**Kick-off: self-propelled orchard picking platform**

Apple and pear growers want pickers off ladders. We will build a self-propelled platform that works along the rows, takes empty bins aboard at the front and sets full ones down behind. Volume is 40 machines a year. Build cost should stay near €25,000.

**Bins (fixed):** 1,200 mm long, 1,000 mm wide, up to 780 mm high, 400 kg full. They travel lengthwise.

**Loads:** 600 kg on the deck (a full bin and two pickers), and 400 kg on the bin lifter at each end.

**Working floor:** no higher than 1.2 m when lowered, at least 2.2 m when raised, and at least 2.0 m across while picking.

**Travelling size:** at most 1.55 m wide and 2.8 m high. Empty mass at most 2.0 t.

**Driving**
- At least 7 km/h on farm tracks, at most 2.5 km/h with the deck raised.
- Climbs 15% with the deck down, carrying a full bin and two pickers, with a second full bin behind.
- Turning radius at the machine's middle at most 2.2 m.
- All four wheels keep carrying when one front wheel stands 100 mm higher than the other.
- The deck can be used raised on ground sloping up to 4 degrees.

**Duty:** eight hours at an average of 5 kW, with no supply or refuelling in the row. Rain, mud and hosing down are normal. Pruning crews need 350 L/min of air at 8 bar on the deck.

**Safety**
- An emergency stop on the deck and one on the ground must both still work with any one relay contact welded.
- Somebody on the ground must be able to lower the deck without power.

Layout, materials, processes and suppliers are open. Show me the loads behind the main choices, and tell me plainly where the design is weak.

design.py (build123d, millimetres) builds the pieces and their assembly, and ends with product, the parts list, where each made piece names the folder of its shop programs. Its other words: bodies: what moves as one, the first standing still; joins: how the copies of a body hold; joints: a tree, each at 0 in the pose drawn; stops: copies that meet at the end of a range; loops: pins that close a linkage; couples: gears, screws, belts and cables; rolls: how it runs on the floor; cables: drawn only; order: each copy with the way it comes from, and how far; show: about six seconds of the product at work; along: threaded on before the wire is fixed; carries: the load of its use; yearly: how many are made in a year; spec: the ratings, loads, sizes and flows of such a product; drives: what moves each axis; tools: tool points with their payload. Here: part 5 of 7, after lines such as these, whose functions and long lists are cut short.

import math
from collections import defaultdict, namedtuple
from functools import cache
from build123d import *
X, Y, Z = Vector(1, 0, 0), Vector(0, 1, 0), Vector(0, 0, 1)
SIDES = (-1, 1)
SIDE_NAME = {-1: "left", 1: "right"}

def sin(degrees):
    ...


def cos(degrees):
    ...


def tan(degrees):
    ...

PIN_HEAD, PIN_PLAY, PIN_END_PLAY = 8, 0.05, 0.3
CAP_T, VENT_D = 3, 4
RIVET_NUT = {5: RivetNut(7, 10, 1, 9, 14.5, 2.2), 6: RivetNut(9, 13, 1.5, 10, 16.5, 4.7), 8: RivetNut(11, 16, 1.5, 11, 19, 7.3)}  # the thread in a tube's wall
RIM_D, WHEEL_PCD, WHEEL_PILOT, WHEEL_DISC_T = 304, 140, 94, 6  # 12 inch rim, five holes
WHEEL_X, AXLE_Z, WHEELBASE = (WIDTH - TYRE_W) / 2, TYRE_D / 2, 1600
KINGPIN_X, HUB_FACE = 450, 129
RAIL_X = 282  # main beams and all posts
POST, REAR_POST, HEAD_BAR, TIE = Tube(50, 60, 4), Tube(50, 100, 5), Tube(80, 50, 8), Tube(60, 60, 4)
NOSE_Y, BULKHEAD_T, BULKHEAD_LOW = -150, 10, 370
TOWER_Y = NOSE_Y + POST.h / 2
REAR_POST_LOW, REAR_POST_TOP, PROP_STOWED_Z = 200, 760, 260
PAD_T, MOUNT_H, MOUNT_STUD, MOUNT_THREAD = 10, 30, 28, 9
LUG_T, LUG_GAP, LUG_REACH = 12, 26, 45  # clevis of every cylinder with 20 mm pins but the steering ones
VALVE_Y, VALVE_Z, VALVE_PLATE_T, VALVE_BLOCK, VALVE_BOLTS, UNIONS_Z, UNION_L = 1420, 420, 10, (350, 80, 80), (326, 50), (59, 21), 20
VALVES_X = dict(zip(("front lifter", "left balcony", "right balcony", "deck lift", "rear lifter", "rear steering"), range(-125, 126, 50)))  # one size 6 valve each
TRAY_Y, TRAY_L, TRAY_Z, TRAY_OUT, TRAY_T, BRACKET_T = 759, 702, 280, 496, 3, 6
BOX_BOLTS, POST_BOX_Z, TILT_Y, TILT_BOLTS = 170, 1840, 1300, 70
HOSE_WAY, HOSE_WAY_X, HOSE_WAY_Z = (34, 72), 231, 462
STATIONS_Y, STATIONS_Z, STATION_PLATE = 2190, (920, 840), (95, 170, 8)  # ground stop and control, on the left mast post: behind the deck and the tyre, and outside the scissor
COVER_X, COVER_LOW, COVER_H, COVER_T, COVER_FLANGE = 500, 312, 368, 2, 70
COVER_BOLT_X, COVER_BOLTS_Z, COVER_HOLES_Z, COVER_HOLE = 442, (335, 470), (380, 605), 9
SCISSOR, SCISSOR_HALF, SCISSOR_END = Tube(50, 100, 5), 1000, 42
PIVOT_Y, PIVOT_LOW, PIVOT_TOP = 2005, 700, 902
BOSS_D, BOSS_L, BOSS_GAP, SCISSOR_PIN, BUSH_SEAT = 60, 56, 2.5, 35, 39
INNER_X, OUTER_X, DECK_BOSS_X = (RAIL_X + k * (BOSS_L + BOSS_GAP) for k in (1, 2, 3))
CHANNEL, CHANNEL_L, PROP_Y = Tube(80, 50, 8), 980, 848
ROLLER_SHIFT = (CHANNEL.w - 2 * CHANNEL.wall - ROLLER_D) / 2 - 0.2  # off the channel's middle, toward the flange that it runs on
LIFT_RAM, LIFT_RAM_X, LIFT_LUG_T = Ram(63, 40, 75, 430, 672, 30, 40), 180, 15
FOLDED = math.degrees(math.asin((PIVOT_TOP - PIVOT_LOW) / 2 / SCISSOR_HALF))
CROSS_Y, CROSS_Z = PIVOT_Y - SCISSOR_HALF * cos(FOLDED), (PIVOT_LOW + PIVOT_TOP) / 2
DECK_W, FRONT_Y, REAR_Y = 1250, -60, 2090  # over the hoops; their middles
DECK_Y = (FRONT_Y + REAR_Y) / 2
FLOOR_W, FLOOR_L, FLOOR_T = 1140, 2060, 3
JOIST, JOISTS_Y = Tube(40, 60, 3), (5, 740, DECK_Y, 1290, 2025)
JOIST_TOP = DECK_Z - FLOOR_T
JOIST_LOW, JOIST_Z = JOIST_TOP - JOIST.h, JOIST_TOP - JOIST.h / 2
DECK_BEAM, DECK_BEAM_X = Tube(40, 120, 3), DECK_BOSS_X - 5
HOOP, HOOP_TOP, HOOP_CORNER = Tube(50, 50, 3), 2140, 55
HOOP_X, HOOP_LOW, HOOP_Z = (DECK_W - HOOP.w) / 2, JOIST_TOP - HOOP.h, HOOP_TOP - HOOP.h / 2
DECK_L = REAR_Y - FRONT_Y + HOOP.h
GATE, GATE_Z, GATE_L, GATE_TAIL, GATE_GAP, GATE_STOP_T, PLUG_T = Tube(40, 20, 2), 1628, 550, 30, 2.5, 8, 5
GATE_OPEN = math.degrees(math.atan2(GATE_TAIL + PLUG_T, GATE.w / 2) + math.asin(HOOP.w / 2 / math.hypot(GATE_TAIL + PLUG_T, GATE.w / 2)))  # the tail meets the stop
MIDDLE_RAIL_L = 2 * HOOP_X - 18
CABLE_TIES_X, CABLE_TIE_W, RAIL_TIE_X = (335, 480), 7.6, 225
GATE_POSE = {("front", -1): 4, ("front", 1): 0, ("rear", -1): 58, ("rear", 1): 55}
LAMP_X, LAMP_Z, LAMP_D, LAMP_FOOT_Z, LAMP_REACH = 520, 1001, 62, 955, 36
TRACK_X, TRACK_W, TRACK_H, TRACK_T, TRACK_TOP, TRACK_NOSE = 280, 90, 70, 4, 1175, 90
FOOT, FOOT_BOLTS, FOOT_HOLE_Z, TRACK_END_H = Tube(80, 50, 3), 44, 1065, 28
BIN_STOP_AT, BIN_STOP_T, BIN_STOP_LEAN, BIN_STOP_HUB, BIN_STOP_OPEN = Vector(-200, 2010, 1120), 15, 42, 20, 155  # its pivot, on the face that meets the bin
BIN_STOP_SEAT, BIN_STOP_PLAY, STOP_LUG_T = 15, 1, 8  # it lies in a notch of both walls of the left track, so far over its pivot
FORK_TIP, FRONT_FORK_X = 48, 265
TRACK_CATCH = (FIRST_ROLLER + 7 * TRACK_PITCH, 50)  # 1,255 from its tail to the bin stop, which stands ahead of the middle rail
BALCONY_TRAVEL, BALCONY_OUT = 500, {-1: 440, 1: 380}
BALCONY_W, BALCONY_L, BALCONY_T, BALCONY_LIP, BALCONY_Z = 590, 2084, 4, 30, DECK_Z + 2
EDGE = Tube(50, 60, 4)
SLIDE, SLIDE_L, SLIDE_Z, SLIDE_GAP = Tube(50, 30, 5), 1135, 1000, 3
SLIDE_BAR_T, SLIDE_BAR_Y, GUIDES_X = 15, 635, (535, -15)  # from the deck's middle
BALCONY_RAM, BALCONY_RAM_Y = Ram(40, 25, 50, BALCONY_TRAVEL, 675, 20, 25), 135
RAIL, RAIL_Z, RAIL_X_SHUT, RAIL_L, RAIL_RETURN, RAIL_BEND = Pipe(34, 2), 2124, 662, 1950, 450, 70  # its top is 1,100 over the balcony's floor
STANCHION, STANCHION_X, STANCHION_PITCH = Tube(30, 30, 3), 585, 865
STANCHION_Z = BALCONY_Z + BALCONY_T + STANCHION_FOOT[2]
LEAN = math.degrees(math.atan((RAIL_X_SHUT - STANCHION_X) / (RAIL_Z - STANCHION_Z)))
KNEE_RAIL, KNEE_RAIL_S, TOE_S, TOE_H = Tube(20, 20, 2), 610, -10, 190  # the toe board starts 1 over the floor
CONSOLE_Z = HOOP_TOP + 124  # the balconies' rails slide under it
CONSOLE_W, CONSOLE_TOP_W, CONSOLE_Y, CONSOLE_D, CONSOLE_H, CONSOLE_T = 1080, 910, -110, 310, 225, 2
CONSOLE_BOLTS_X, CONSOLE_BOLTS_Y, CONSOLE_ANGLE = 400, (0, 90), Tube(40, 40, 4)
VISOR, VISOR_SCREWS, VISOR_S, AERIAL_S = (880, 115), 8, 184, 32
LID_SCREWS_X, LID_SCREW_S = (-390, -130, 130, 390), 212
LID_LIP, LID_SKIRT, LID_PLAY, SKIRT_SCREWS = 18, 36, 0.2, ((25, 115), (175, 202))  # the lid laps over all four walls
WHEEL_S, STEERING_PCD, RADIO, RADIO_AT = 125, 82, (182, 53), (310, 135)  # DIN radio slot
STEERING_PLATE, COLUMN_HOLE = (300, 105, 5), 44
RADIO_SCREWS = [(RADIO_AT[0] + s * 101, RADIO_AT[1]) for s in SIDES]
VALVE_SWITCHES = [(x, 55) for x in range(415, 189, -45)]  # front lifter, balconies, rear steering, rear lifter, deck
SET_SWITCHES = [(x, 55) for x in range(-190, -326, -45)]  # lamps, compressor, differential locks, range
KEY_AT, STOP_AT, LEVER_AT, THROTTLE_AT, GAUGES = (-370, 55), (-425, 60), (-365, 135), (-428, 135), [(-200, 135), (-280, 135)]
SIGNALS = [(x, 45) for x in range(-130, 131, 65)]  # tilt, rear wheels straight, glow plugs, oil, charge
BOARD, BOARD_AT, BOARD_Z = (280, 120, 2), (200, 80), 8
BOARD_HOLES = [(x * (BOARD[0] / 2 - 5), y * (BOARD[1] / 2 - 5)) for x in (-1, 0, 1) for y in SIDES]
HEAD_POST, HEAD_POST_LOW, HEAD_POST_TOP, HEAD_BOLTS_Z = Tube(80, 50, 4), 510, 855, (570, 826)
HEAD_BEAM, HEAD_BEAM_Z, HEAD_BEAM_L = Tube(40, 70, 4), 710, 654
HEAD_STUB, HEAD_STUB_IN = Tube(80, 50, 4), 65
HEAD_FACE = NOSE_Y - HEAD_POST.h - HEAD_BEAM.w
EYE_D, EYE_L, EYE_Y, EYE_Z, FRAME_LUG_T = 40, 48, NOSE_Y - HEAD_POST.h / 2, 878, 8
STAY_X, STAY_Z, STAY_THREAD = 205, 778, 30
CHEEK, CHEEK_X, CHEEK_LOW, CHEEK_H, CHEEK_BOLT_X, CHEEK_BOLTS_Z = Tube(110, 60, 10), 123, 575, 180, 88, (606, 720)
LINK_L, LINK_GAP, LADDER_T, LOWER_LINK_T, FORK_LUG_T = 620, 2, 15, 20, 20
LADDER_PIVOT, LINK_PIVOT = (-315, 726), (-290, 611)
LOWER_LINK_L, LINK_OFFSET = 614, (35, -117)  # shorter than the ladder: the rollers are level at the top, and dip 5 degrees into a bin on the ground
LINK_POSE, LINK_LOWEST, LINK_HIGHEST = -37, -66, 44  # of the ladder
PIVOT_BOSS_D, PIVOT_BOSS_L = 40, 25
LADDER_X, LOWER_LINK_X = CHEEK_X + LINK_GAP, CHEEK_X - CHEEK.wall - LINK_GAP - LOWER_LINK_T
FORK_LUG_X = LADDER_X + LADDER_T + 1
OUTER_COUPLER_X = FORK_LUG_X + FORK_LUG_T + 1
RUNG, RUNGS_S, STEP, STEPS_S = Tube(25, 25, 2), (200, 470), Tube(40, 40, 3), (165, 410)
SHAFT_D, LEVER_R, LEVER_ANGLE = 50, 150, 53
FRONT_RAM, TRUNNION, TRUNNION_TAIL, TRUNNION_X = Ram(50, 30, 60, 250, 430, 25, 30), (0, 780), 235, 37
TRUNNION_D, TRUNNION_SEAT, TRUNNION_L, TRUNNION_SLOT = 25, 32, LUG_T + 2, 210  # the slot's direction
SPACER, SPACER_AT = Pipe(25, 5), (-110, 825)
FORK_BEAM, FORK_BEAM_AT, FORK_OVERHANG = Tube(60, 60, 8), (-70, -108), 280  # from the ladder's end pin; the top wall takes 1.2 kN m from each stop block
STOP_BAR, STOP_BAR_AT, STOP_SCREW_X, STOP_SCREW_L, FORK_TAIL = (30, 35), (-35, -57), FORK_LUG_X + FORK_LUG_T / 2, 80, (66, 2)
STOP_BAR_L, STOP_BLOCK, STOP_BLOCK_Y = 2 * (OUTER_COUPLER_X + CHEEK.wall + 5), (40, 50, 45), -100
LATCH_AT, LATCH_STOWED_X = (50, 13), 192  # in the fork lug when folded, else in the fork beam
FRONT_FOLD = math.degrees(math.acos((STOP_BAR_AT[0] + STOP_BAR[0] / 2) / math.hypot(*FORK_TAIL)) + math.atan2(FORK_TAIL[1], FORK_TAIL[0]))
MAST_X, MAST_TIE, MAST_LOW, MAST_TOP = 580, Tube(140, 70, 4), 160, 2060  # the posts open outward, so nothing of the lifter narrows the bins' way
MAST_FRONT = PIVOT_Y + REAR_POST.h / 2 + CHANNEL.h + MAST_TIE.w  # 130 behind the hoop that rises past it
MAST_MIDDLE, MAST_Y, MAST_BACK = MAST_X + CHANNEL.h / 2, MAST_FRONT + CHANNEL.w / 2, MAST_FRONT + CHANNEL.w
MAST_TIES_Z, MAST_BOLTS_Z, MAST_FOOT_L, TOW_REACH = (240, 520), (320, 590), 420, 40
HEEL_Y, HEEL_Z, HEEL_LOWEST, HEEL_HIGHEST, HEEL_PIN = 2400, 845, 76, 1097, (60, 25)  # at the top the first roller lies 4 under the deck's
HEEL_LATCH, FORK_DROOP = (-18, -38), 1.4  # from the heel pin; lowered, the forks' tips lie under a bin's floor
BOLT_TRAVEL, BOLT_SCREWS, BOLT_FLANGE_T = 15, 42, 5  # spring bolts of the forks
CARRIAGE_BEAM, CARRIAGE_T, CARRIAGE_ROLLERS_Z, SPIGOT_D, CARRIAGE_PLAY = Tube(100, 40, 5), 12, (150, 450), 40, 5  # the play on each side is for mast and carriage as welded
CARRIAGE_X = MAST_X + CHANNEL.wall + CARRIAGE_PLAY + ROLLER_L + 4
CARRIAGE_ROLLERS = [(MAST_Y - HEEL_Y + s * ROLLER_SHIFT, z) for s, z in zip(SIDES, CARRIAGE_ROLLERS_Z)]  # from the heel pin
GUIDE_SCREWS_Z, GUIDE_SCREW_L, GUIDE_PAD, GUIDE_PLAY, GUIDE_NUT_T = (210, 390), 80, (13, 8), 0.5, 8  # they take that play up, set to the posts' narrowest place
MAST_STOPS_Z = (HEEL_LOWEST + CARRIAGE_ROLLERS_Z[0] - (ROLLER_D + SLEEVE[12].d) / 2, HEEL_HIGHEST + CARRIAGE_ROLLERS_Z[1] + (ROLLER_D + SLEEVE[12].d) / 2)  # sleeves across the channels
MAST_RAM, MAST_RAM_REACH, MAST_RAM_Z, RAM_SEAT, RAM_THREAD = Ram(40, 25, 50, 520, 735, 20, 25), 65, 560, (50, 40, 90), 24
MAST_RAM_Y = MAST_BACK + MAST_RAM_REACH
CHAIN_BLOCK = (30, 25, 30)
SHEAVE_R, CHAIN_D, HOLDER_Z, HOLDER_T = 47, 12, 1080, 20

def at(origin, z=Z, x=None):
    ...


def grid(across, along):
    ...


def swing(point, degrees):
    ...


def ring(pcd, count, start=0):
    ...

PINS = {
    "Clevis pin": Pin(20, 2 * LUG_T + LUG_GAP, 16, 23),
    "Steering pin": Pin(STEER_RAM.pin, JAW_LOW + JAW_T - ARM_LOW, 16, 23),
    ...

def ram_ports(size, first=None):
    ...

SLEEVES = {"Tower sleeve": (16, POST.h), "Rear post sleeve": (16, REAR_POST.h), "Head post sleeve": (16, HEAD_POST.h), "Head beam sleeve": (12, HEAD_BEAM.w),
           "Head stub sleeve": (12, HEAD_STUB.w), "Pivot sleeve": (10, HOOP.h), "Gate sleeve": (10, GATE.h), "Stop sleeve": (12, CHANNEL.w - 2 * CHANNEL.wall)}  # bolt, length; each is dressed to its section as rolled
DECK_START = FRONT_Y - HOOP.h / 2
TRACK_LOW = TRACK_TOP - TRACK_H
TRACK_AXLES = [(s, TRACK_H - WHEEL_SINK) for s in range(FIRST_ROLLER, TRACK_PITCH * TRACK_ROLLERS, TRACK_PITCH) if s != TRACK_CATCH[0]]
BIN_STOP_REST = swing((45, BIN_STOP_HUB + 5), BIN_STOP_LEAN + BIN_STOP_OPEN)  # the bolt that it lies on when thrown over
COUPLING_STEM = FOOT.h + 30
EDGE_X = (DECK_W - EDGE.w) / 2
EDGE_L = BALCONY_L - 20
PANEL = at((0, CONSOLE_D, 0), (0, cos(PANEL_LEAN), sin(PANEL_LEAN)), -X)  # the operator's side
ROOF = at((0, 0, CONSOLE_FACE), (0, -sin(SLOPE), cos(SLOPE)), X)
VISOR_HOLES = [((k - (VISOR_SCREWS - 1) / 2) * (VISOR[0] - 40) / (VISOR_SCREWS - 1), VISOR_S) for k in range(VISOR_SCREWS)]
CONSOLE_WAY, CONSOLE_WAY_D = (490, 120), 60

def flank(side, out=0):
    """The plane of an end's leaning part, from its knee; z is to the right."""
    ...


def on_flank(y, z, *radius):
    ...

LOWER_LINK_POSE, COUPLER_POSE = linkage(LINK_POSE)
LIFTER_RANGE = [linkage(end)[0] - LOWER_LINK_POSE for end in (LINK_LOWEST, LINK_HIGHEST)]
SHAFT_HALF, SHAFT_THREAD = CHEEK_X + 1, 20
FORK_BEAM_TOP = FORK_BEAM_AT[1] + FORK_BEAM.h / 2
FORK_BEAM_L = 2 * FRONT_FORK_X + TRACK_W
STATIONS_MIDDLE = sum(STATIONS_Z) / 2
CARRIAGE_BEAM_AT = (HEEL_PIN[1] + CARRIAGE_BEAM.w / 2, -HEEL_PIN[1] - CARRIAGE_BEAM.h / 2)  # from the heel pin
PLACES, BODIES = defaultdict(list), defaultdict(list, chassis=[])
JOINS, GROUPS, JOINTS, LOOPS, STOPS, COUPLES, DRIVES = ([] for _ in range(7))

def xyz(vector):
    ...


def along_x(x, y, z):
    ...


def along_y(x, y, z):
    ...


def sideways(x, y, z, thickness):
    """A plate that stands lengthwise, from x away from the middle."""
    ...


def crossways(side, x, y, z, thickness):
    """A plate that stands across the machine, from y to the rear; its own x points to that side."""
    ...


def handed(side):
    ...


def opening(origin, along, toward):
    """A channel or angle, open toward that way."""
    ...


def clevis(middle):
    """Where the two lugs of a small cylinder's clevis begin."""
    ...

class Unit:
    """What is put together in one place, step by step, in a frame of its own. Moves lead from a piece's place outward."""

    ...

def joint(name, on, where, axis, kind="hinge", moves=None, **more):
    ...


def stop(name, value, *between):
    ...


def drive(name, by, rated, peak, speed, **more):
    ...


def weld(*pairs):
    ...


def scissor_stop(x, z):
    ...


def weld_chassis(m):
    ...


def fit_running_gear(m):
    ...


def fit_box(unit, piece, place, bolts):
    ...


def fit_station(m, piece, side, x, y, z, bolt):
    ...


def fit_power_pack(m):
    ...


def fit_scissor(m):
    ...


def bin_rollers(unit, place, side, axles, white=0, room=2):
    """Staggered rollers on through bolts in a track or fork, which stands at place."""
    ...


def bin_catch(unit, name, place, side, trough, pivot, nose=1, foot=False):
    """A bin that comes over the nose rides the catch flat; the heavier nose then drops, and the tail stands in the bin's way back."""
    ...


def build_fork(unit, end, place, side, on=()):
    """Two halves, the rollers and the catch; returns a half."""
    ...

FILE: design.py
def weld_balcony(side):
    name = f"{SIDE_NAME[side]} balcony"
    b = Unit(name, name, Pos(side * BALCONY_OUT[side], DECK_Y, 0) * handed(side))
    edge = b.put("Edge tube", along_y(EDGE_X, -EDGE_L / 2, BALCONY_Z - EDGE.h / 2))
    inside, reach = EDGE_X - EDGE.w / 2, SLIDE_BAR_T / 2 + SLIDE_GAP + SLIDE.h
    b.put("Slide", [opening((inside, k * (SLIDE_BAR_Y + side * reach), SLIDE_Z), -X, -k * side * Y) for k in SIDES], -X * 30, across=edge)
    b.put("Cylinder lug", [crossways(1, inside - LUG_REACH, y, JOIST_Z, LUG_T) for y in clevis(BALCONY_RAM_Y)], -X * 30, across=edge)
    floor = b.put("Balcony floor", Pos(DECK_W / 2, 0, BALCONY_Z), Z * 50, across=edge)
    feet = b.put("Stanchion foot", [Pos(STANCHION_X, k * STANCHION_PITCH, BALCONY_Z + BALCONY_T) for k in (-1, 0, 1)], Z * 30, across=floor)
    lean, up = Pos(STANCHION_X, 0, STANCHION_Z) * Rot(0, LEAN, 0), Vector(sin(LEAN), 0, cos(LEAN))
    posts = b.put("Stanchion", [lean * Pos(0, k * STANCHION_PITCH, 0) for k in (-1, 0, 1)], up * 30, weld=feet)
    knees = b.put("Knee rail", [lean * along_y(0, k * STANCHION_PITCH + STANCHION.h / 2, KNEE_RAIL_S) for k in (-1, 0)], X * 50, weld=posts[:2])
    weld(*zip(knees, posts[1:]))
    b.put("Toe board", lean * along_x(-STANCHION.w / 2 - 2, 0, TOE_S), -X * 30, across=posts)
    rail = b.put("Top rail", Pos(RAIL_X_SHUT, 0, RAIL_Z), Z * 30, across=posts)
    b.put("Rail plug", [at((RAIL_X_SHUT - RAIL_RETURN, k * RAIL_L / 2, RAIL_Z), -X) for k in SIDES], -X * 20, press=rail * 2)
    b.put("Glide strip", Pos(DECK_W / 2 - BALCONY_W, 0, BALCONY_Z), -Z * 5, -X * 40, glue=floor)
    return b


def fit_console(deck):
    c = Unit("console", "deck", Pos(0, CONSOLE_Y, CONSOLE_Z))
    body = c.put("Console body", Pos())
    for s in SIDES:
        c.put(f"Console {SIDE_NAME[s]} end", Pos(), X * s * 30, across=body)
    out, up, behind = Plane(PANEL).z_dir, Plane(PANEL).y_dir, PANEL * Pos(0, 0, -CONSOLE_T)
    c.put("Steering plate", PANEL * Pos(0, WHEEL_S), out * 20, across=body)
    spots = [(BOARD_AT[0] + x, BOARD_AT[1] + y) for x, y in BOARD_HOLES]
    c.put("Standoff", [Pos(x, y, 0) for x, y in spots], -Z * 12, press=body * len(spots))
    c.put("Grommet", Pos(*CONSOLE_WAY), Z * 12, snap=body)
    c.put("Relay board", Pos(*BOARD_AT, BOARD_Z), Z * 240)
    c.put("Board screw", [Pos(x, y, BOARD_Z + BOARD[2]) for x, y in spots], Z * 10)

    for back, controls in (("Contact block", {"Selector switch": VALVE_SWITCHES, "Latching switch": SET_SWITCHES, "Key switch": [KEY_AT], "Stop button": [STOP_AT]}), ("Hall sensor", {"Travel lever": [LEVER_AT], "Throttle knob": [THROTTLE_AT]})):
        for piece, spots in controls.items():
            c.put(piece, [PANEL * Pos(*spot) for spot in spots], out * 20)
        c.put(back, [behind * Pos(*spot) for spots in controls.values() for spot in spots], -out * 16, up * 230)
    c.put("Warning lamp", [PANEL * Pos(*spot) for spot in SIGNALS], out * 50)
    c.put("Lamp nut", [behind * Pos(*spot, -10) for spot in SIGNALS], -out * 44, up * 230)
    c.put("Gauge", [PANEL * Pos(*spot) for spot in GAUGES], out * 55)
    c.put("Gauge nut", [behind * Pos(*spot, -10) for spot in GAUGES], -out * 50, up * 150)
    c.put("Radio", PANEL * Pos(*RADIO_AT), out * 115)
    c.put("Sheet screw", [PANEL * Pos(x, y, 2) for x, y in RADIO_SCREWS], out * 12)
    column = behind * Pos(0, WHEEL_S, 0)
    c.step([c.add("Steering unit", column), c.add("Steering shaft", column, "hand wheel")], -out * 55, up * 200)
    c.bolts(10, 20, [(PANEL * Pos(x, WHEEL_S + y, STEERING_PLATE[2])).position for x, y in ring(STEERING_PCD, 4, 45)], -out)
    c.put("Hand wheel", column * Pos(0, 0, 17), out * 40, body="hand wheel")
    c.nuts(12, [(column * Pos(0, 0, 32)).position], out, 17, body="hand wheel")
    joint("hand wheel", "deck", c.point(column.position), out, holds_by="hand")
    deck.fit(c, Z * 30)
    spots = [Vector(s * CONSOLE_BOLTS_X, y, CONSOLE_Z) for s in SIDES for y in CONSOLE_BOLTS_Y]
    deck.bolts(8, 20, [spot - Z * CONSOLE_ANGLE.wall for spot in spots], Z, room=45)
    deck.nuts(8, [spot + Z * CONSOLE_T for spot in spots], Z, 14, -Y * 70, Z * 240)

    lid, up = Unit("console lid", "deck", Pos(0, CONSOLE_Y, CONSOLE_Z)), Plane(ROOF).z_dir
    sheet = lid.put("Console lid", ROOF)
    lid.pair("Lid skirt", lambda s: flank(s, LID_PLAY + CONSOLE_T * (s < 0)), X * 20, across=sheet)
    lid.put("Lid seal", Pos(), -Z * 130, glue=sheet)
    lid.put("Visor", ROOF, up * 20)
    lid.put("Sheet screw", [ROOF * Pos(x, y, 2) for x, y in VISOR_HOLES], up * 12)
    lid.put("Aerial", ROOF * Pos(0, AERIAL_S), up * 15)
    lid.nuts(6, [(ROOF * Pos(0, AERIAL_S, -CONSOLE_T)).position], -up, 10)
    deck.fit(lid, Z * 130)
    deck.put("Sheet screw", [lid.frame * PANEL * Pos(x, LID_SCREW_S, CONSOLE_T) for x in LID_SCREWS_X], Plane(PANEL).z_dir * 12)
    for s in SIDES:
        skirt = lid.frame * flank(s, LID_PLAY + CONSOLE_T)
        out = Plane(skirt).z_dir * s
        deck.put("Sheet screw", [at((skirt * Pos(*on_flank(*spot))).position, out) for spot in SKIRT_SCREWS], out * 12)


def hang_bar(deck, name, piece, length, side, y, facing, raised, rest):
    """A bar that swings on a post's face, stiff on its friction washer."""
    face = Vector(side * HOOP_X, y + facing * HOOP.h / 2, GATE_Z)
    bar = Unit(name, name, Pos(face + Y * facing * (GATE_GAP + GATE.h / 2)) * Rot(0, side * raised, 0) * at(X * side * GATE_TAIL, -side * X, Z))
    washer = deck.put("Friction washer", at(face, facing * Y), Y * facing * 20)
    tube = bar.put(piece, Pos())
    bar.sleeves("Gate sleeve", [Z * GATE_TAIL], Y, tube)
    plugs = [bar.put("Gate plug", place, way * 20, press=tube)[0] for place, way in ((Rot(180, 0, 0), -Z), (Pos(0, 0, GATE_TAIL + length), Z))]
    for s in SIDES if piece == "Middle rail" else ():
        bar.tie(Pos(0, 0, GATE_TAIL + HOOP_X + s * RAIL_TIE_X - CABLE_TIE_W / 2), *tube, "Rail tie")
    deck.fit(bar, Z * 60, Y * facing * 22)
    joint(name, "deck", face, side * Y, range=[-raised, GATE_OPEN - raised], holds_by=washer + tube)
    stop(name, -raised, *tube, rest)
    return plugs


def weld_hoop(deck, y, beams):
    packers = deck.put("Packer", [Pos(s * DECK_BEAM_X, y, JOIST_LOW) for s in SIDES], Z * 30, weld=beams)
    bar = deck.put("End bar", along_x(HOOP.w / 2 - HOOP_X, y, HOOP_LOW + HOOP.h / 2), Z * 30, across=packers)
    posts = [deck.put("Cable post" if (s, y) == (1, FRONT_Y) else "Hoop post", Pos(s * HOOP_X, y, HOOP_LOW) * handed(s), X * s * 30, across=bar)[0] for s in SIDES]
    deck.sleeves("Pivot sleeve", [(s * HOOP_X, y, GATE_Z) for s in SIDES], Y, posts)
    deck.put("Hoop cap", [Pos(s * HOOP_X, y, HOOP_LOW - CAP_T) for s in SIDES], -Z * 20, weld=posts)
    corners = deck.put("Hoop corner", [at((s * HOOP_X, y, HOOP_Z - HOOP_CORNER), Z - s * X, Z + s * X) for s in SIDES], Z * 40, weld=posts)
    top = deck.put("Hoop top", at((HOOP_X - HOOP_CORNER, y, HOOP_Z), -X, Z), Z * 60, across=corners)
    drilled = -1 if y == FRONT_Y else 1  # a place for the air coupling at each end
    feet = [deck.put("Track foot" if s == drilled else "Plain foot", Pos(s * TRACK_X, y, JOIST_TOP), Z * 30, across=bar)[0] for s in SIDES]
    deck.sleeves("Pivot sleeve", [(drilled * TRACK_X, y, FOOT_HOLE_Z)], Y, [feet[drilled > 0]])
    deck.put("Foot plate", [Pos(s * TRACK_X, y, TRACK_LOW - PAD_T) for s in SIDES], Z * 30, weld=feet)
    return bar, posts, top


def fit_deck(m):
    deck = Unit("deck", "deck")
    beam_z = JOIST_LOW - DECK_BEAM.h / 2
    joists = deck.put("Joist", [along_x(-FLOOR_W / 2, y, JOIST_Z) for y in JOISTS_Y])
    beams = deck.put("Deck beam", [along_y(s * DECK_BEAM_X, DECK_START, beam_z) for s in SIDES], -Z * 30, across=joists)
    for y, way in ((DECK_START - CAP_T, -Y), (DECK_START + DECK_L, Y)):
        deck.put("Beam cap", [along_y(s * DECK_BEAM_X, y, beam_z) for s in SIDES], way * 20, weld=beams)
    deck.pair("Pin boss", lambda s: sideways(s * (DECK_BOSS_X - BOSS_L / 2), PIVOT_Y, PIVOT_TOP, BOSS_L), X * 70, weld=beams)
    channel_x, channel_z = DECK_BEAM_X - DECK_BEAM.w / 2, PIVOT_TOP - ROLLER_SHIFT
    channels = deck.pair("Roller channel", lambda s: opening((s * channel_x, 0, channel_z), Y, -s * X), -X * 30, weld=beams)
    deck.put("Stop sleeve", [scissor_stop(s * (channel_x - CHANNEL.h / 2), channel_z) for s in SIDES], Y * 60, weld=channels)
    bars = deck.put("Slide bar", [crossways(1, 0, DECK_Y + k * SLIDE_BAR_Y - SLIDE_BAR_T / 2, SLIDE_Z, SLIDE_BAR_T) for k in SIDES], Z * 80, across=beams)
    rod_x = EDGE_X - EDGE.w / 2 - LUG_REACH
    base_x = rod_x - BALCONY_RAM.closed
    for s in SIDES:
        side = Pos(0, DECK_Y, JOIST_Z) * handed(s)
        anchor = deck.put("Cylinder anchor", side * along_y(base_x - LUG_REACH - JOIST.w / 2, JOIST.w / 2, 0), Z * 80, across=joists[2:4] if s > 0 else joists[1:3])
        deck.put("Cylinder lug", [side * crossways(-1, base_x, y, 0, LUG_T) for y in clevis(BALCONY_RAM_Y)], Z * 80, across=anchor)
    deck.put("Floor", Pos(0, DECK_Y, JOIST_TOP), Z * 30, across=joists + bars)

    bar, front_posts, top = weld_hoop(deck, FRONT_Y, beams)
    _, rear_posts, _ = weld_hoop(deck, REAR_Y, beams)
    stop_x, stop_z = HOOP_X - HOOP.w / 2 - GATE_STOP_T, GATE_Z - GATE.w / 2
    rests = {"front": deck.pair("Gate stop", lambda s: sideways(s * stop_x, FRONT_Y, stop_z, GATE_STOP_T), -X * 20, weld=front_posts),
             "rear": deck.pair("Gate stop", lambda s: sideways(s * stop_x, REAR_Y, stop_z, GATE_STOP_T), -X * 20, weld=rear_posts),
             "middle": [deck.put(piece, at((s * stop_x + GATE_STOP_T * (s > 0), REAR_Y, stop_z), -X, -Y), -X * s * 20, weld=[post])[0]
                        for piece, s, post in zip(("Gate stop", "Rail keeper"), SIDES, rear_posts)]}
    deck.put("Lamp bracket", [Pos(s * LAMP_X, DECK_START, LAMP_FOOT_Z) for s in SIDES], -Y * 30, across=bar)
    risers = deck.put("Console post", [Pos(s * CONSOLE_BOLTS_X - 2, FRONT_Y, HOOP_TOP) for s in SIDES], Z * 30, across=top)
    deck.put("Hoop cap", [Pos(s * CONSOLE_BOLTS_X - 2, FRONT_Y, CONSOLE_Z - CAP_T) for s in SIDES], Z * 20, weld=risers)
    deck.put("Console bracket", [opening((s * CONSOLE_BOLTS_X - 22, FRONT_Y + HOOP.h / 2, CONSOLE_Z), Y, -Z) for s in SIDES], Y * 30, weld=risers)

    for s in SIDES:
        name = f"{SIDE_NAME[s]} balcony"
        for k in SIDES:
            deck.put("Guide roller", [at((s * x, DECK_Y + k * (SLIDE_BAR_Y + s * SLIDE_BAR_T / 2), SLIDE_Z), k * s * Y) for x in GUIDES_X], Y * k * s * 20)
        base, head = Vector(s * base_x, DECK_Y + s * BALCONY_RAM_Y, JOIST_Z), Vector(s * (rod_x + BALCONY_OUT[s]), DECK_Y + s * BALCONY_RAM_Y, JOIST_Z)
        place = at(base, s * Z, s * X)
        ram = [deck.add("Balcony barrel", place), deck.add("Balcony rod", place * Pos(BALCONY_OUT[s], 0, 0), name)]
        deck.step(ram, X * s * 780)
        deck.fit(weld_balcony(s), X * s * 720)
        for eye, body in ((base, "deck"), (head, name)):
            deck.pins("Clevis pin", [eye + Y * s * clevis(0)[0]], s * Y, body)
        joint(name, "deck", head, s * X, "slide", range=[-BALCONY_OUT[s], BALCONY_TRAVEL - BALCONY_OUT[s]])
        drive(name, ram, 3000, 3800, 100, brake=True)  # at 24 bar, and at its port relief's 30; the brake is its holding valve

    outlet = Vector(TRACK_X, REAR_Y - FOOT.h / 2, FOOT_HOLE_Z)
    deck.put("Air coupling", at(outlet, -Y), -Y * (COUPLING_STEM + 2))
    deck.nuts(10, [outlet + Y * FOOT.h], Y, COUPLING_STEM - FOOT.h)
    deck.bolts(10, 65, [(-TRACK_X, FRONT_Y - FOOT.h / 2, FOOT_HOLE_Z)], Y, FOOT.h)  # blanks the other place
    tracks = [Pos(s * TRACK_X, DECK_START - TRACK_NOSE, TRACK_LOW) for s in SIDES]
    troughs, (x, y, z) = [], BIN_STOP_AT
    front, back = y - BIN_STOP_PLAY - STOP_LUG_T, y + BIN_STOP_T + BIN_STOP_PLAY
    for s, place in zip(SIDES, tracks):
        track = Unit(f"{SIDE_NAME[s]} track", "deck")
        troughs += track.put("Deck track", place)
        track.put("Track end", place * crossways(1, 0, 0, 0, TRACK_T), -Y * 20, across=troughs[-1:])
        if s < 0:
            track.put("Stop lug", [crossways(s, x, face, z, STOP_LUG_T) for face in (front, back)], X * 30, across=troughs)
        deck.fit(track, Z * 30)
    deck.put("Track screw", [Pos(s * TRACK_X + x, DECK_Y + y, TRACK_LOW + TRACK_T) for s in SIDES for x, y in grid(FOOT_BOLTS, REAR_Y - FRONT_Y)], Z * (TRACK_H + 10))
    for s, track, trough in zip(SIDES, tracks, troughs):
        bin_rollers(deck, track, s, TRACK_AXLES, white=1, room=60)
        bin_catch(deck, f"deck {SIDE_NAME[s]} catch", track, s, trough, TRACK_CATCH, nose=-1)

    lever = deck.put("Bin stop", crossways(-1, x, y, z, BIN_STOP_T), Z * 80, body="bin stop")
    _, rest = deck.bolts(10, 50, [(x - along, front, z + up) for along, up in ((0, 0), BIN_STOP_REST)], Y, back + STOP_LUG_T - front)
    joint("bin stop", "deck", BIN_STOP_AT, Y, range=[0, BIN_STOP_OPEN])  # its weight holds it at both ends
    stop("bin stop", 0, *lever, troughs[0])
    stop("bin stop", BIN_STOP_OPEN, *lever, rest)

    arm = GATE_GAP + GATE.h
    plugs = hang_bar(deck, "middle rail", "Middle rail", MIDDLE_RAIL_L, -1, REAR_Y, -1, 0, rests["middle"][1])  # inside the posts, which take a picker's push
    stop("middle rail", GATE_OPEN, plugs[0], rests["middle"][0])
    for (end, s), raised in GATE_POSE.items():
        name, rest, y = f"{end} {SIDE_NAME[s]} gate", rests[end][s > 0], FRONT_Y if end == "front" else REAR_Y
        stop(name, GATE_OPEN - raised, hang_bar(deck, name, "Gate", GATE_L, s, y, 1, raised, rest)[0], rest)
    for s in SIDES:
        deck.stiff_pivot(90, Vector(s * HOOP_X, FRONT_Y - HOOP.h / 2, GATE_Z), Y, HOOP.h + arm)
    deck.stiff_pivot(90, Vector(HOOP_X, REAR_Y + HOOP.h / 2 + arm, GATE_Z), -Y, HOOP.h + arm)
    deck.stiff_pivot(120, Vector(-HOOP_X, REAR_Y + HOOP.h / 2 + arm, GATE_Z), -Y, HOOP.h + 2 * arm, "Rail spring", 2)  # the middle rail shares this bolt: 19 N m of friction against its weight's 12

    lamps = [(s * LAMP_X, DECK_START - LAMP_REACH, LAMP_FOOT_Z) for s in SIDES]
    deck.put("Lamp", [Pos(spot) * Pos(0, 0, 3) for spot in lamps], Z * 20, -Y * 60)
    deck.nuts(8, lamps, -Z, 12)
    deck.rivet_nuts(5, [(DECK_W / 2, FRONT_Y, POST_BOX_Z + k * BOX_BOLTS / 2) for k in SIDES], X, front_posts[1:] * 2)
    fit_box(deck, "Junction box", at((DECK_W / 2 + RIVET_NUT[5].high, FRONT_Y, POST_BOX_Z), X, Y), BOX_BOLTS)
    for x in CABLE_TIES_X:
        deck.tie(along_x(x, FRONT_Y, HOOP_LOW + HOOP.h / 2), *bar)
    fit_console(deck)

    m.fit(deck, Y * 55, Z * 200)
    for s in SIDES:
        m.pins("Scissor pin", [(s * (DECK_BOSS_X + BOSS_L / 2), PIVOT_Y, PIVOT_TOP)], -s * X, "deck")


def weld_head_frame():
    head = Unit("head frame", "chassis")
    beam = head.put("Head beam", along_x(-HEAD_BEAM_L / 2, HEAD_FACE + HEAD_BEAM.w / 2, HEAD_BEAM_Z))
    head.pair("Head cap", lambda s: sideways(s * HEAD_BEAM_L / 2, HEAD_FACE + HEAD_BEAM.w / 2, HEAD_BEAM_Z, CAP_T), X * 20, across=beam)
    posts = head.put("Head post", [Pos(s * RAIL_X, EYE_Y, HEAD_POST_LOW) for s in SIDES], Y * 30, across=beam)
    caps = head.put("Head post cap", [Pos(s * RAIL_X, EYE_Y, HEAD_POST_TOP) for s in SIDES], Z * 20, weld=posts)
    head.put("Head eye", [along_x(s * RAIL_X - EYE_L / 2, EYE_Y, EYE_Z) for s in SIDES], Z * 20, weld=caps)
    stubs = head.put("Head stub", [at((s * HEAD_STUB_IN, HEAD_FACE + HEAD_STUB.w / 2, CHEEK_BOLTS_Z[0]), s * X, Y) for s in SIDES], -Z * 130, weld=posts)
    head.sleeves("Head post sleeve", [(s * RAIL_X, EYE_Y, z) for z in HEAD_BOLTS_Z for s in SIDES], Y, posts * 2)
    head.sleeves("Head stub sleeve", [(s * CHEEK_BOLT_X, HEAD_FACE + HEAD_STUB.w / 2, CHEEK_BOLTS_Z[0]) for s in SIDES], -Y, stubs)
    head.sleeves("Head beam sleeve", [(s * CHEEK_BOLT_X, HEAD_FACE + HEAD_BEAM.w / 2, CHEEK_BOLTS_Z[1]) for s in SIDES], -Y, beam * 2)
    head.put("Head stay", [sideways(s * (STAY_X - FRAME_LUG_T), TOWER_Y, STAY_Z, FRAME_LUG_T) for s in SIDES], Z * 30, across=beam)
    return head


def weld_lower_link():
    link = Unit("lower link", "lower link", Pos(0, *LINK_PIVOT) * Rot(-LOWER_LINK_POSE, 0, 0))
    shaft = link.put("Link shaft", along_x(0, 0, 0))
    link.pair("Lever", lambda s: Rot(-LEVER_ANGLE, 0, 0) * sideways(s * (FRONT_RAM.wide + 1) / 2, 0, 0, LUG_T), X * 120, across=shaft)
    links = link.pair("Lower link", lambda s: sideways(s * LOWER_LINK_X, 0, 0, LOWER_LINK_T), X * 40, across=shaft)
    link.put("Step", [along_x(-LOWER_LINK_X, -s, 0) for s in STEPS_S], Z * 60, across=links)
    link.pair("Link bush", lambda s: at((s * (LOWER_LINK_X + LOWER_LINK_T), -LOWER_LINK_L, 0), s * X), X * 20, press=links)
    return link


def weld_ladder():
    ladder = Unit("ladder", "ladder", Pos(0, *LADDER_PIVOT) * Rot(-LINK_POSE, 0, 0))
    rungs = ladder.put("Rung", [along_x(-LADDER_X, -s, 0) for s in RUNGS_S])
    stringers = ladder.pair("Stringer", lambda s: sideways(s * LADDER_X, 0, 0, LADDER_T), X * 30, across=rungs)
    for y in (0, -LINK_L):
        ladder.pair("Link bush", lambda s: at((s * LADDER_X, y, 0), -s * X), -X * 20, press=stringers)
    return ladder


def fit_front_lifter(m):
    link, ladder, pantograph = weld_lower_link(), weld_ladder(), Unit("pantograph", "chassis")
    lever = link.point(0, *swing((LEVER_R, 0), -LEVER_ANGLE))
    ram = m.cylinder("front lifter", "Front lifter", FRONT_RAM, (0, *TRUNNION), lever, -X, "chassis", link.body, Vector(0, *swing((65, 0), TRUNNION_SLOT)), Vector(0, -100, -40), -Y * 320, tail=TRUNNION_TAIL)
    for s in SIDES:
        seat = at((s * (TRUNNION_X - 1), *TRUNNION), s * X)
        m.put("Trunnion bush", seat, X * s * 20, body="front lifter barrel")
        m.put("Trunnion washer", seat * Pos(0, 0, TRUNNION_L), X * s * 20, body="front lifter barrel")
        m.bolts(12, 20, [(seat * Pos(0, 0, TRUNNION_L + 3)).position], -s * X, body="front lifter barrel")
    m.put("Lug spacer", along_x(-TRUNNION_X, *SPACER_AT), -Y * 80)
    m.bolts(12, 120, [(-TRUNNION_X - LUG_T, *SPACER_AT)], X, 2 * (TRUNNION_X + LUG_T))

    m.fit(weld_head_frame(), -Y * 200)
    m.bolts(16, 90, [(s * RAIL_X - POST.w / 2 - FRAME_LUG_T, EYE_Y, EYE_Z) for s in SIDES], X, POST.w + 2 * FRAME_LUG_T)
    spots = [Vector(s * RAIL_X, NOSE_Y - HEAD_POST.h, z) for s in SIDES for z in HEAD_BOLTS_Z]
    m.put("Washer M16", [at(spot, -Y) for spot in spots], -Y * 60)
    m.bolts(16, 140, [spot - Y * 3 for spot in spots], Y)
    for s in SIDES:
        m.nuts(16, [(s * RAIL_X, NOSE_Y + POST.h, z) for z in HEAD_BOLTS_Z], Y, 28, X * s * 300)
        m.bolts(16, 35, [(s * (STAY_X - FRAME_LUG_T), TOWER_Y, STAY_Z)], s * X)

    pantograph.fit(link)
    for s in SIDES:
        cheek = Unit(f"{SIDE_NAME[s]} cheek", "chassis")
        angle = cheek.put(f"{SIDE_NAME[s].title()} cheek", at((s * CHEEK_X, HEAD_FACE, CHEEK_LOW + CHEEK_H * (s > 0)), -s * Z, -Y))
        cheek.put("Pivot boss", at((s * (CHEEK_X - CHEEK.wall), *LADDER_PIVOT), -s * X), -X * s * 70, across=angle)
        cheek.put("Shaft bush", at((s * (CHEEK_X - CHEEK.wall), *LINK_PIVOT), -s * X), -X * s * 70, press=angle)
        cheek.bolts(12, HEAD_STUB.w + 30, [(s * CHEEK_BOLT_X, HEAD_FACE - CHEEK.wall, CHEEK_BOLTS_Z[0])], Y)
        pantograph.fit(cheek, X * s * 70)
        end = at((s * SHAFT_HALF, *LINK_PIVOT), s * X)
        pantograph.put("Trunnion washer", end, X * s * 20, body=link.body)
        pantograph.bolts(12, 20, [end.position + X * s * 3], -s * X, body=link.body)
    m.fit(pantograph, -Y * 150)
    m.nuts(12, [(s * CHEEK_BOLT_X, HEAD_FACE + HEAD_STUB.w, CHEEK_BOLTS_Z[0]) for s in SIDES], Y, 20)
    m.bolts(12, HEAD_BEAM.w + 30, [(s * CHEEK_BOLT_X, HEAD_FACE + HEAD_BEAM.w, CHEEK_BOLTS_Z[1]) for s in SIDES], -Y, HEAD_BEAM.w + CHEEK.wall)
    m.pins("Lever pin", [lever - X * PINS["Lever pin"].grip / 2], X, link.body)
    m.fit(ladder, Z * 120)

    coupler = Unit("coupler", "coupler", Pos(ladder.point(0, -LINK_L, 0)) * Rot(COUPLER_POSE, 0, 0))
    bar = coupler.put("Stop bar", along_x(-STOP_BAR_L / 2, *STOP_BAR_AT))
    plates = coupler.put("Coupler", [sideways(s * (CHEEK_X - CHEEK.wall), 0, 0, CHEEK.wall) for s in SIDES], Y * 30, across=bar)
    coupler.put("Outer coupler", [sideways(s * OUTER_COUPLER_X, 0, 0, CHEEK.wall) for s in SIDES], Y * 30, across=bar)
    coupler.pair("Pivot boss", lambda s: at((s * CHEEK_X, *LINK_OFFSET), s * X), X * 30, weld=plates)
    m.fit(coupler, -Y * 150)

    joint("front lifter", "chassis", link.point(), -X, moves=link.body, range=LIFTER_RANGE)
    joint("ladder", "chassis", ladder.point(), -X)
    joint("coupler", ladder.body, coupler.point(), X)
    LOOPS.append({"between": [link.body, coupler.body], "at": xyz(coupler.point(0, *LINK_OFFSET)), "axis": xyz(X)})
    drive("front lifter", ram, 4400, 5000, 14, brake=True)  # 160 and 180 bar with the links level; at the top 2,800 N m, where a full bin asks 2,000. The brake is its holding valve
    joint("front forks", coupler.body, coupler.point(), -X, range=[0, FRONT_FOLD])  # folded past the upright, they lie on the stop bar, and are pinned through lug and couplers

    forks = Unit("front forks", "front forks", coupler.frame)
    beam = forks.put("Fork beam", along_x(-FORK_BEAM_L / 2, *FORK_BEAM_AT))
    forks.pair("Tie cap", lambda s: sideways(s * FORK_BEAM_L / 2, *FORK_BEAM_AT, CAP_T), X * 20, across=beam)
    blocks = forks.put("Stop block", [along_y(s * STOP_SCREW_X, STOP_BLOCK_Y, FORK_BEAM_TOP + STOP_BLOCK[1] / 2) for s in SIDES], Z * 30, across=beam)
    lugs = forks.put("Fork lug", [sideways(s * FORK_LUG_X, 0, 0, FORK_LUG_T) for s in SIDES], Z * 30, weld=blocks)
    for s in SIDES:
        build_fork(forks, "Front", Pos(s * FRONT_FORK_X, FORK_OVERHANG, FORK_BEAM_TOP) * Rot(0, 0, 180), s, beam)
    forks.nuts(16, [(s * STOP_SCREW_X, STOP_BLOCK_Y, STOP_BAR_AT[1]) for s in SIDES], -Y, 30)
    screws = forks.bolts(16, STOP_SCREW_L, [(s * STOP_SCREW_X, STOP_BAR_AT[0] - STOP_BAR[0] / 2 - STOP_SCREW_L, STOP_BAR_AT[1]) for s in SIDES], Y)
    forks.latch("front latch", "Fork latch", (LATCH_STOWED_X, FORK_BEAM_AT[0], FORK_BEAM_TOP), Z)

    for s in SIDES:
        m.pins("Ladder pin", [(s * (LADDER_X + LADDER_T + PIN_END_PLAY), *LADDER_PIVOT)], -s * X)
        m.pins("Link pin", [coupler.point(s * (CHEEK_X + PIVOT_BOSS_L), *LINK_OFFSET)], -s * X, coupler.body)
    m.fit(forks, -Y * 300)
    for s in SIDES:  # the nut is held in the gap beside the tine, and the pin is screwed into it
        m.nuts(20, [coupler.point(s * (OUTER_COUPLER_X + CHEEK.wall + PIN_END_PLAY), 0, 0)], s * X, 0, Z * 100, body=coupler.body)
        m.put("Fork pin", at(coupler.point(s * (CHEEK_X - CHEEK.wall), 0, 0), -s * X), -X * s * 100, body=coupler.body)
    stop("front forks", 0, screws[0], *bar)
    stop("front forks", FRONT_FOLD, lugs[0], *bar)

def weld_mast():
    mast = Unit("mast", "chassis")
    tie_y = MAST_FRONT - MAST_TIE.w / 2
    ties = mast.put("Mast tie", [along_x(CAP_T - DECK_W / 2, tie_y, z) for z in MAST_TIES_Z])
    for tie, z in zip(ties, MAST_TIES_Z):
        mast.pair("Mast cap", lambda s: sideways(s * (DECK_W / 2 - CAP_T), tie_y, z, CAP_T), X * 20, across=[tie])
    mast.put("Mast foot", [opening((s * RAIL_X, PIVOT_Y + REAR_POST.h / 2, REAR_POST_LOW), Z, Y) for s in SIDES], -Y * 30, across=ties)
    posts = mast.put("Mast post", [opening((s * MAST_X, MAST_Y, MAST_LOW), Z, s * X) for s in SIDES], Y * 30, across=ties)
    tops = mast.pair("Stop sleeve", lambda s: mast_stop(s, MAST_STOPS_Z[1]), X * 40, weld=posts)
    mast.put("Station plate", sideways(-MAST_X, MAST_FRONT, STATIONS_MIDDLE, STATION_PLATE[2]), -Y * 30, weld=posts[:1])
    mast.put("Ram seat", [along_y(s * MAST_MIDDLE, MAST_BACK, MAST_RAM_Z - RAM_SEAT[1] / 2) for s in SIDES], Y * 30, weld=posts)
    mast.put("Barrel holder", [Pos(s * MAST_MIDDLE, MAST_RAM_Y, HOLDER_Z + HOLDER_T * (s < 0)) * Rot(0, 90 - 90 * s, 0) for s in SIDES], Y * 30, weld=posts)
    mast.put("Chain anchor", [Pos(s * MAST_MIDDLE, MAST_RAM_Y - SHEAVE_R, HOLDER_Z + HOLDER_T) for s in SIDES], Z * 30)
    hitch = Vector(0, MAST_FRONT + TOW_REACH, MAST_TIES_Z[0])
    mast.put("Tow jaw", [Pos(hitch + Z * z) for z in clevis(0)], Y * 30, across=ties[:1])
    mast.pins("Clevis pin", [hitch - Z * clevis(0)[0]], -Z)
    return mast, tops


def mast_stop(side, z):
    return along_y(side * MAST_MIDDLE, MAST_Y - SLEEVES["Stop sleeve"][1] / 2, z)


DROOP = Rot(-FORK_DROOP, 0, 0)


def weld_carriage():
    carriage = Unit("carriage", "carriage", Pos(0, HEEL_Y, HEEL_Z))
    beam = carriage.put("Carriage beam", DROOP * along_x(-CARRIAGE_X, *CARRIAGE_BEAM_AT))
    sides = carriage.pair("Carriage side", lambda s: sideways(s * CARRIAGE_X, 0, 0, CARRIAGE_T), X * 30, across=beam)
    for x in (TRACK_X - TRACK_W / 2 - 1 - LUG_T, TRACK_X + TRACK_W / 2 + 1):
        carriage.put("Heel lug", [DROOP * sideways(s * x, 0, 0, LUG_T) for s in SIDES], Z * 80, across=beam)
    blocks = [DROOP * Pos(s * MAST_MIDDLE, MAST_RAM_Y + SHEAVE_R - HEEL_Y, -HEEL_PIN[1]) for s in SIDES]
    carriage.put("Chain block", blocks, Z * 30, across=beam)
    carriage.put("Chain anchor", [place * Pos(0, 0, CHAIN_BLOCK[2]) for place in blocks], DROOP.z_axis.direction * 30)
    for s, side in zip(SIDES, sides):
        seats = [(s * (CARRIAGE_X - 4), y, z) for y, z in CARRIAGE_ROLLERS]
        carriage.put("Carriage stub", [at(seat, -s * X) for seat in seats], -X * s * 30, across=[side])
        for seat in seats:
            carriage.roller(seat, -s * X)
    return carriage, beam


def fit_rear_lifter(m):
    (mast, tops), (carriage, beam) = weld_mast(), weld_carriage()
    mast.fit(carriage, -Z * 1180)
    for s in SIDES:
        for piece, x, travel in (("Guide screw", MAST_X + CHANNEL.wall + GUIDE_PLAY, GUIDE_SCREW_L), ("Guide nut", CARRIAGE_X + CARRIAGE_T, 15)):
            mast.put(piece, [at((s * x, MAST_Y, HEEL_Z + z), s * X) for z in GUIDE_SCREWS_Z], X * s * travel, body=carriage.body)
    low, high = HEEL_LOWEST - HEEL_Z, HEEL_HIGHEST - HEEL_Z
    joint("rear lifter", "chassis", carriage.point(), Z, "slide", carriage.body, range=[low, high])
    bottoms = mast.pair("Stop sleeve", lambda s: mast_stop(s, MAST_STOPS_Z[0]), -Z * 50)
    mast.bolts(12, 100, [(s * MAST_MIDDLE, MAST_BACK, MAST_STOPS_Z[0]) for s in SIDES], -Y, CHANNEL.w)
    for end, sleeves, roller in zip((low, high), (bottoms, tops), [copy for copy in BODIES[carriage.body] if copy.startswith("Channel roller")][2:]):
        stop("rear lifter", end, roller, sleeves[1])
    for s in SIDES:
        name, base = f"{SIDE_NAME[s]} sheave", Vector(s * MAST_MIDDLE, MAST_RAM_Y, MAST_RAM_Z)
        place, axle = at(base, X, Z), base + Z * (MAST_RAM.closed - low / 2)
        hoist = Unit(f"{SIDE_NAME[s]} hoist", "chassis")
        ram = [hoist.add("Mast barrel", place), hoist.add("Mast rod", place * Pos(-low / 2, 0, 0), name)]
        hoist.step(ram)
        sheave = Unit(name, name, at(axle - X * 12.5, X))  # it turns on its pin, and is listed with the rod
        sheave.put("Sheave bush", Pos(0, 0, 2.5), Z * 30, press=sheave.put("Sheave", Pos()))
        hoist.fit(sheave, Z * 100)
        hoist.pins("Clevis pin", [axle + X * s * clevis(0)[0]], s * X, name)
        mast.fit(hoist, Z * 620, Y * 100, turn={"at": xyz(base), "axis": xyz(Z), "angle": -90 * s})
        mast.bolts(16, 60, [base - Z * RAM_SEAT[1]], Z)
        joint(name, "chassis", axle, Z, "slide", range=[low / 2, high / 2])
        COUPLES.append({"follows": name, "drive": "rear lifter", "ratio": 0.5, "cable": True})
    drive("rear lifter", ram, 7500, 8800, 150, brake=True)  # both cylinders through 2:1 chains, at 60 bar and their port relief's 70; one is named, and the brake is their holding valves
    m.fit(mast, Y * 100)
    for piece, z in zip(("Ground stop", "Ground control"), STATIONS_Z):
        fit_station(m, piece, -1, MAST_X + STATION_PLATE[2], STATIONS_Y, z, 12)

    for s in SIDES:
        m.bolts(16, 130, [(s * RAIL_X, PIVOT_Y + REAR_POST.h / 2 + CHANNEL.wall, z) for z in MAST_BOLTS_Z], -Y, REAR_POST.h + CHANNEL.wall)
        name, latch = (f"rear {SIDE_NAME[s]} {part}" for part in ("fork", "latch"))
        heel = carriage.frame * DROOP * Pos(s * TRACK_X, 0, 0)
        fork = Unit(name, name, heel * Rot(90, 0, 0))
        joint(name, carriage.body, fork.point(), -X, range=[0, 90], after={latch: BOLT_TRAVEL})
        tine = build_fork(fork, "Rear", Pos(0, -HEEL_PIN[0], -HEEL_PIN[1]), s)
        m.fit(fork, fork.turned(Y * 100), Y * 200)
        m.pins("Heel pin", [fork.point(s * PINS["Heel pin"].grip / 2, 0, 0)], -s * X, carriage.body)
        seat = heel * at((s * PINS["Heel pin"].grip / 2, *HEEL_LATCH), s * X, Y)
        m.step([m.add("Spring bolt case", seat, carriage.body), m.add("Spring bolt", seat, latch)], X * s * 30)
        m.bolts(6, 16, [(seat * Pos(k * BOLT_SCREWS / 2, 0, BOLT_FLANGE_T)).position for k in SIDES], -s * X, body=carriage.body, room=75, then=[Z * 1400])
        joint(latch, carriage.body, seat.position, s * X, "slide", range=[0, BOLT_TRAVEL])
        for end in (0, 90):
            stop(name, end, *tine, *beam)


def fit_covers_and_wheels(m):
    for s in SIDES:
        cover = Unit(f"{SIDE_NAME[s]} cover", "chassis", Pos(s * COVER_X, TRAY_Y, COVER_LOW) * handed(s))
        sheet = cover.put("Side cover", Pos())
        for k in SIDES:
            cover.put("Clinch nut", [at((COVER_BOLT_X - COVER_X, k * (TRAY_L / 2 - COVER_T), z - COVER_LOW), -k * Y) for z in COVER_BOLTS_Z], -Y * k * 10, press=sheet * 2)
        m.fit(cover, X * s * 100)
    for k in SIDES:
        m.bolts(6, 16, [(s * COVER_BOLT_X, TRAY_Y + k * (TRAY_L / 2 + BRACKET_T), z) for s in SIDES for z in COVER_BOLTS_Z], -k * Y)
    for end, y in (("front", 0), ("rear", WHEELBASE)):
        for s in SIDES:
            name, centre = f"{end} {SIDE_NAME[s]} wheel", Pos(s * WHEEL_X, y, AXLE_Z)
            m.step([m.add("Tyre", centre, name), m.add("Rim", centre * handed(s), name)], X * s * 260)
            m.bolts(14, 20, [(centre * handed(s) * Pos(KINGPIN_X + HUB_FACE + WHEEL_DISC_T - WHEEL_X, a, b)).position for a, b in ring(WHEEL_PCD, 5)], -s * X, body=name)


MACHINE = Unit("machine", "chassis")
for stage in (weld_chassis, fit_running_gear, fit_front_lifter, fit_power_pack, fit_scissor, fit_deck, fit_rear_lifter, fit_covers_and_wheels):
    stage(MACHINE)


# ---------------------------------------------------------------- hoses, cables and chains
#
# Supply: one 12 V rail from the 70 Ah battery and the 45 A alternator. The starter (250 A) hangs on the isolator; all else passes its 50 A fuse to the
# power box, which holds the start relay, the glow timer (30 A for 8 s) and the fan's fuse (10 A, on the radiator's thermoswitch). The harness goes on up
# the scissor and through the post's junction box to the relay board's studs. Currents at 12 V; the alternator's 14.4 V adds a fifth:
#   stop circuit, 3 A fuse: two channels, each through one pole of the key, the console's stop button and the ground stop. One pulls in K1 and K3, the
#     other K2 and K4 (30 A each), so even with one contact welded the engine dies, the brake bites and all cylinders hold.
#   valve rail, 9.5 A, 15 A fuse, through K1 and K2: the six hold-to-run selectors and the ground control, and through them the valve bank (2.5 A a valve, two
#     at a time), by their second poles its dump valve (1.5 A) and, while deck or rear lifter is lowered, the holding valves on its two cylinders (1.5 A each).
#     Rear steering is live in the slow range only.
#   drive rail, 9.3 A, 15 A fuse, through K3 and K4: the differential valve (1.5 A), the run solenoid (1 A), the throttle (2 A), which follows its knob; the deck,
#     tilt, slow-range, swash-plate, load and centre switches; K6 and K7; and, from the key through one neutral contact of the travel lever, the start relay.
#   deck down, 4.5 A, 7.5 A fuse: K5, pulled in by the deck switch, opens both lock valves (1.5 A each) and allows the fast range. Its second pole feeds the
#     rear lifter's selector, so no bin is lifted behind a raised deck.
#   travel, 3 A: K6 feeds the pump's amplifier, which follows the lever's sensor, and the brake valve (1.5 A each). It needs the deck down, or the tilt switch and
#     the slow-range switch both closed. It pulls in only through the lever's other neutral contact and then holds itself, so nothing drives off after a cut-out.
#   range, 1.5 A: K7, pulled in by the swash plate's neutral switch, feeds the stay-put range switch. The valve is detented, so the box shifts only at a standstill.
#   raise, 2.5 A: K8 feeds the raising contacts of the deck's selector and the ground control. It needs the tilt switch, the slow-range switch and both mast
#     cylinders' load switches closed: the deck rises only while the rear forks hang on their chains (4 bar) with less than 100 kg (12 bar; a full bin gives 36).
#   service rail, 8.7 A, 15 A fuse: through stay-put switches the compressor clutch (4 A, and the receiver's pressure switch) and the lamps (1.7 A); gauges,
#     warning lamps and radio (3 A).
# Oil: the travel pump drives its motor in a closed loop, relieved at 300 bar. Its charge pump works the gearbox's brake, range and locks, and keeps the axle's
# lock cylinders full; its case oil goes home through the cooler. The gear pump feeds the valve bank (28 l/min) and the open-centre steering unit (14 l/min)
# at up to 180 bar, and their oil returns through the bank's filter; while no function is called, the dump valve passes it at 3 bar. Each function has a valve
# of its own. Those of deck and rear lifter are open to the tank unless they lift, so both go down by their weight once their holding valves are opened; without
# power, the ground control's pull cables open the deck's. The 12 mm hoses are compact DN 6; the steering's are compact DN 8, and go on as steel pipes on the deck.
# A cable's cores are drawn as one line; hose fittings, and most of the ties and clips that hold the lines to the frame, are left off

CABLES = []


def lead(d, *way, finish="black rubber", radius=None):
    """Runs through corners, which are rounded; a name among them is the body that carries the corners after it."""
    body, corners = "chassis", []
    for item in way:
        if isinstance(item, str):
            body = item
        else:
            corners.append((body, Vector(item)))
    ways = [(b - a).normalized() for (_, a), (_, b) in zip(corners, corners[1:])]
    through = [(*corners[0], ways[0])]
    for (body, corner), arrive, leave in zip(corners[1:], ways, ways[1:]):
        back = (radius or 3.1 * d) * tan(arrive.get_angle(leave) / 2)
        through += [(body, corner - arrive * back, arrive), (body, corner + leave * back, leave)]
    through.append((*corners[-1], ways[-1]))
    CABLES.append({"d": d, "finish": finish, "through": [[body, xyz(point), xyz(heading)] for body, point, heading in through]})


def lane(side, column, row, y):
    """A place in the run along a main beam, through the bulkheads' hose ways."""
    return side * (HOSE_WAY_X + 8 - 15 * column), y, HOSE_WAY_Z - 24 + 16 * row


def from_valve(function, port, reach=60):
    """The mouth of a valve's upper (0) or lower (1) union, and a point straight behind it."""
    mouth = Vector(VALVES_X[function], VALVE_Y + VALVE_BLOCK[1] / 2 + UNION_L, VALVE_Z + UNIONS_Z[port])
    return mouth, mouth + Y * reach


def on_copy(copy, *point):
    piece, number = copy.rsplit("-", 1)
    return (PLACES[piece][int(number) - 1] * Pos(*point)).position


LINES_Z, LAYER = 562, 17  # over the air receiver; the steering's hoses lie a layer under the other lines
STEER_HOSE, STEER_BEND, STEER_PIPE = 15, 55, 10


def line_x(k):
    return 29 + 16 * k


def up_the_scissor(k, start=1700, under=0):
    """The k-th of the lines that pass round the lower pivot, along the crossing's axis and round the upper pivot."""
    x, bend, top, low = line_x(k), 56 - 16 * k, LAYER - under, LINES_Z + under
    inner, outer = (Plane(Pos(0, CROSS_Y, CROSS_Z) * Rot(tilt, 0, 0)).from_local_coords for tilt in (-FOLDED, FOLDED))
    return ((-x, start, low), (-x, PIVOT_Y + 60 + top, low), "inner frame", inner((-x, SCISSOR_HALF + 55 + top, 52 + top)), inner((-x, 760, 52 + top)), inner((-x, bend, top)),
            "outer frame", outer((x, bend, top)), outer((x, 220, 19 + top)), outer((x, 760, top - 69)), outer((x, SCISSOR_HALF + 55 + 2 * under, top - 83)), "deck", (x, PIVOT_Y + 60 + 2 * under, JOIST_LOW - 12 - top))


def up_the_post(inside, turn, low, out, x, y, under):
    """Over the right deck beam, forward along it, and up beside the front post."""
    return ((inside, turn + 70, JOIST_Z), (inside, turn, JOIST_Z), (545, turn, JOIST_Z), (545, turn, low), (545, 1560, low), (out, 1400, low), (out, y + 110, low), (out + 25, y, under), (x, y, under))


def to_lift(side, x, along, z, end):
    """Round the scissor's lower pivot, to a lift cylinder's holding valve."""
    lift, port = f"Lift barrel-{1 + (side > 0)}", ram_ports(LIFT_RAM)[0] + along
    return ((side * x, 1965, 552), "inner frame", (side * x, 1965, 645), (side * x, 1840, 645),
            f"{SIDE_NAME[side]} lift barrel", on_copy(lift, port, side * (LIFT_RAM_X - x - 18), z), on_copy(lift, port, -side * end, z))


def to_mast(side, x, y, z):
    """Under the rear tie, out between the mast's ties, and up the inside of a post."""
    return (side * 228, 1990, z), (side * 228, MAST_FRONT - 70, z), (side * x, MAST_FRONT - 70, z), (side * x, y, z), (side * x, y, MAST_RAM_Z + 20)
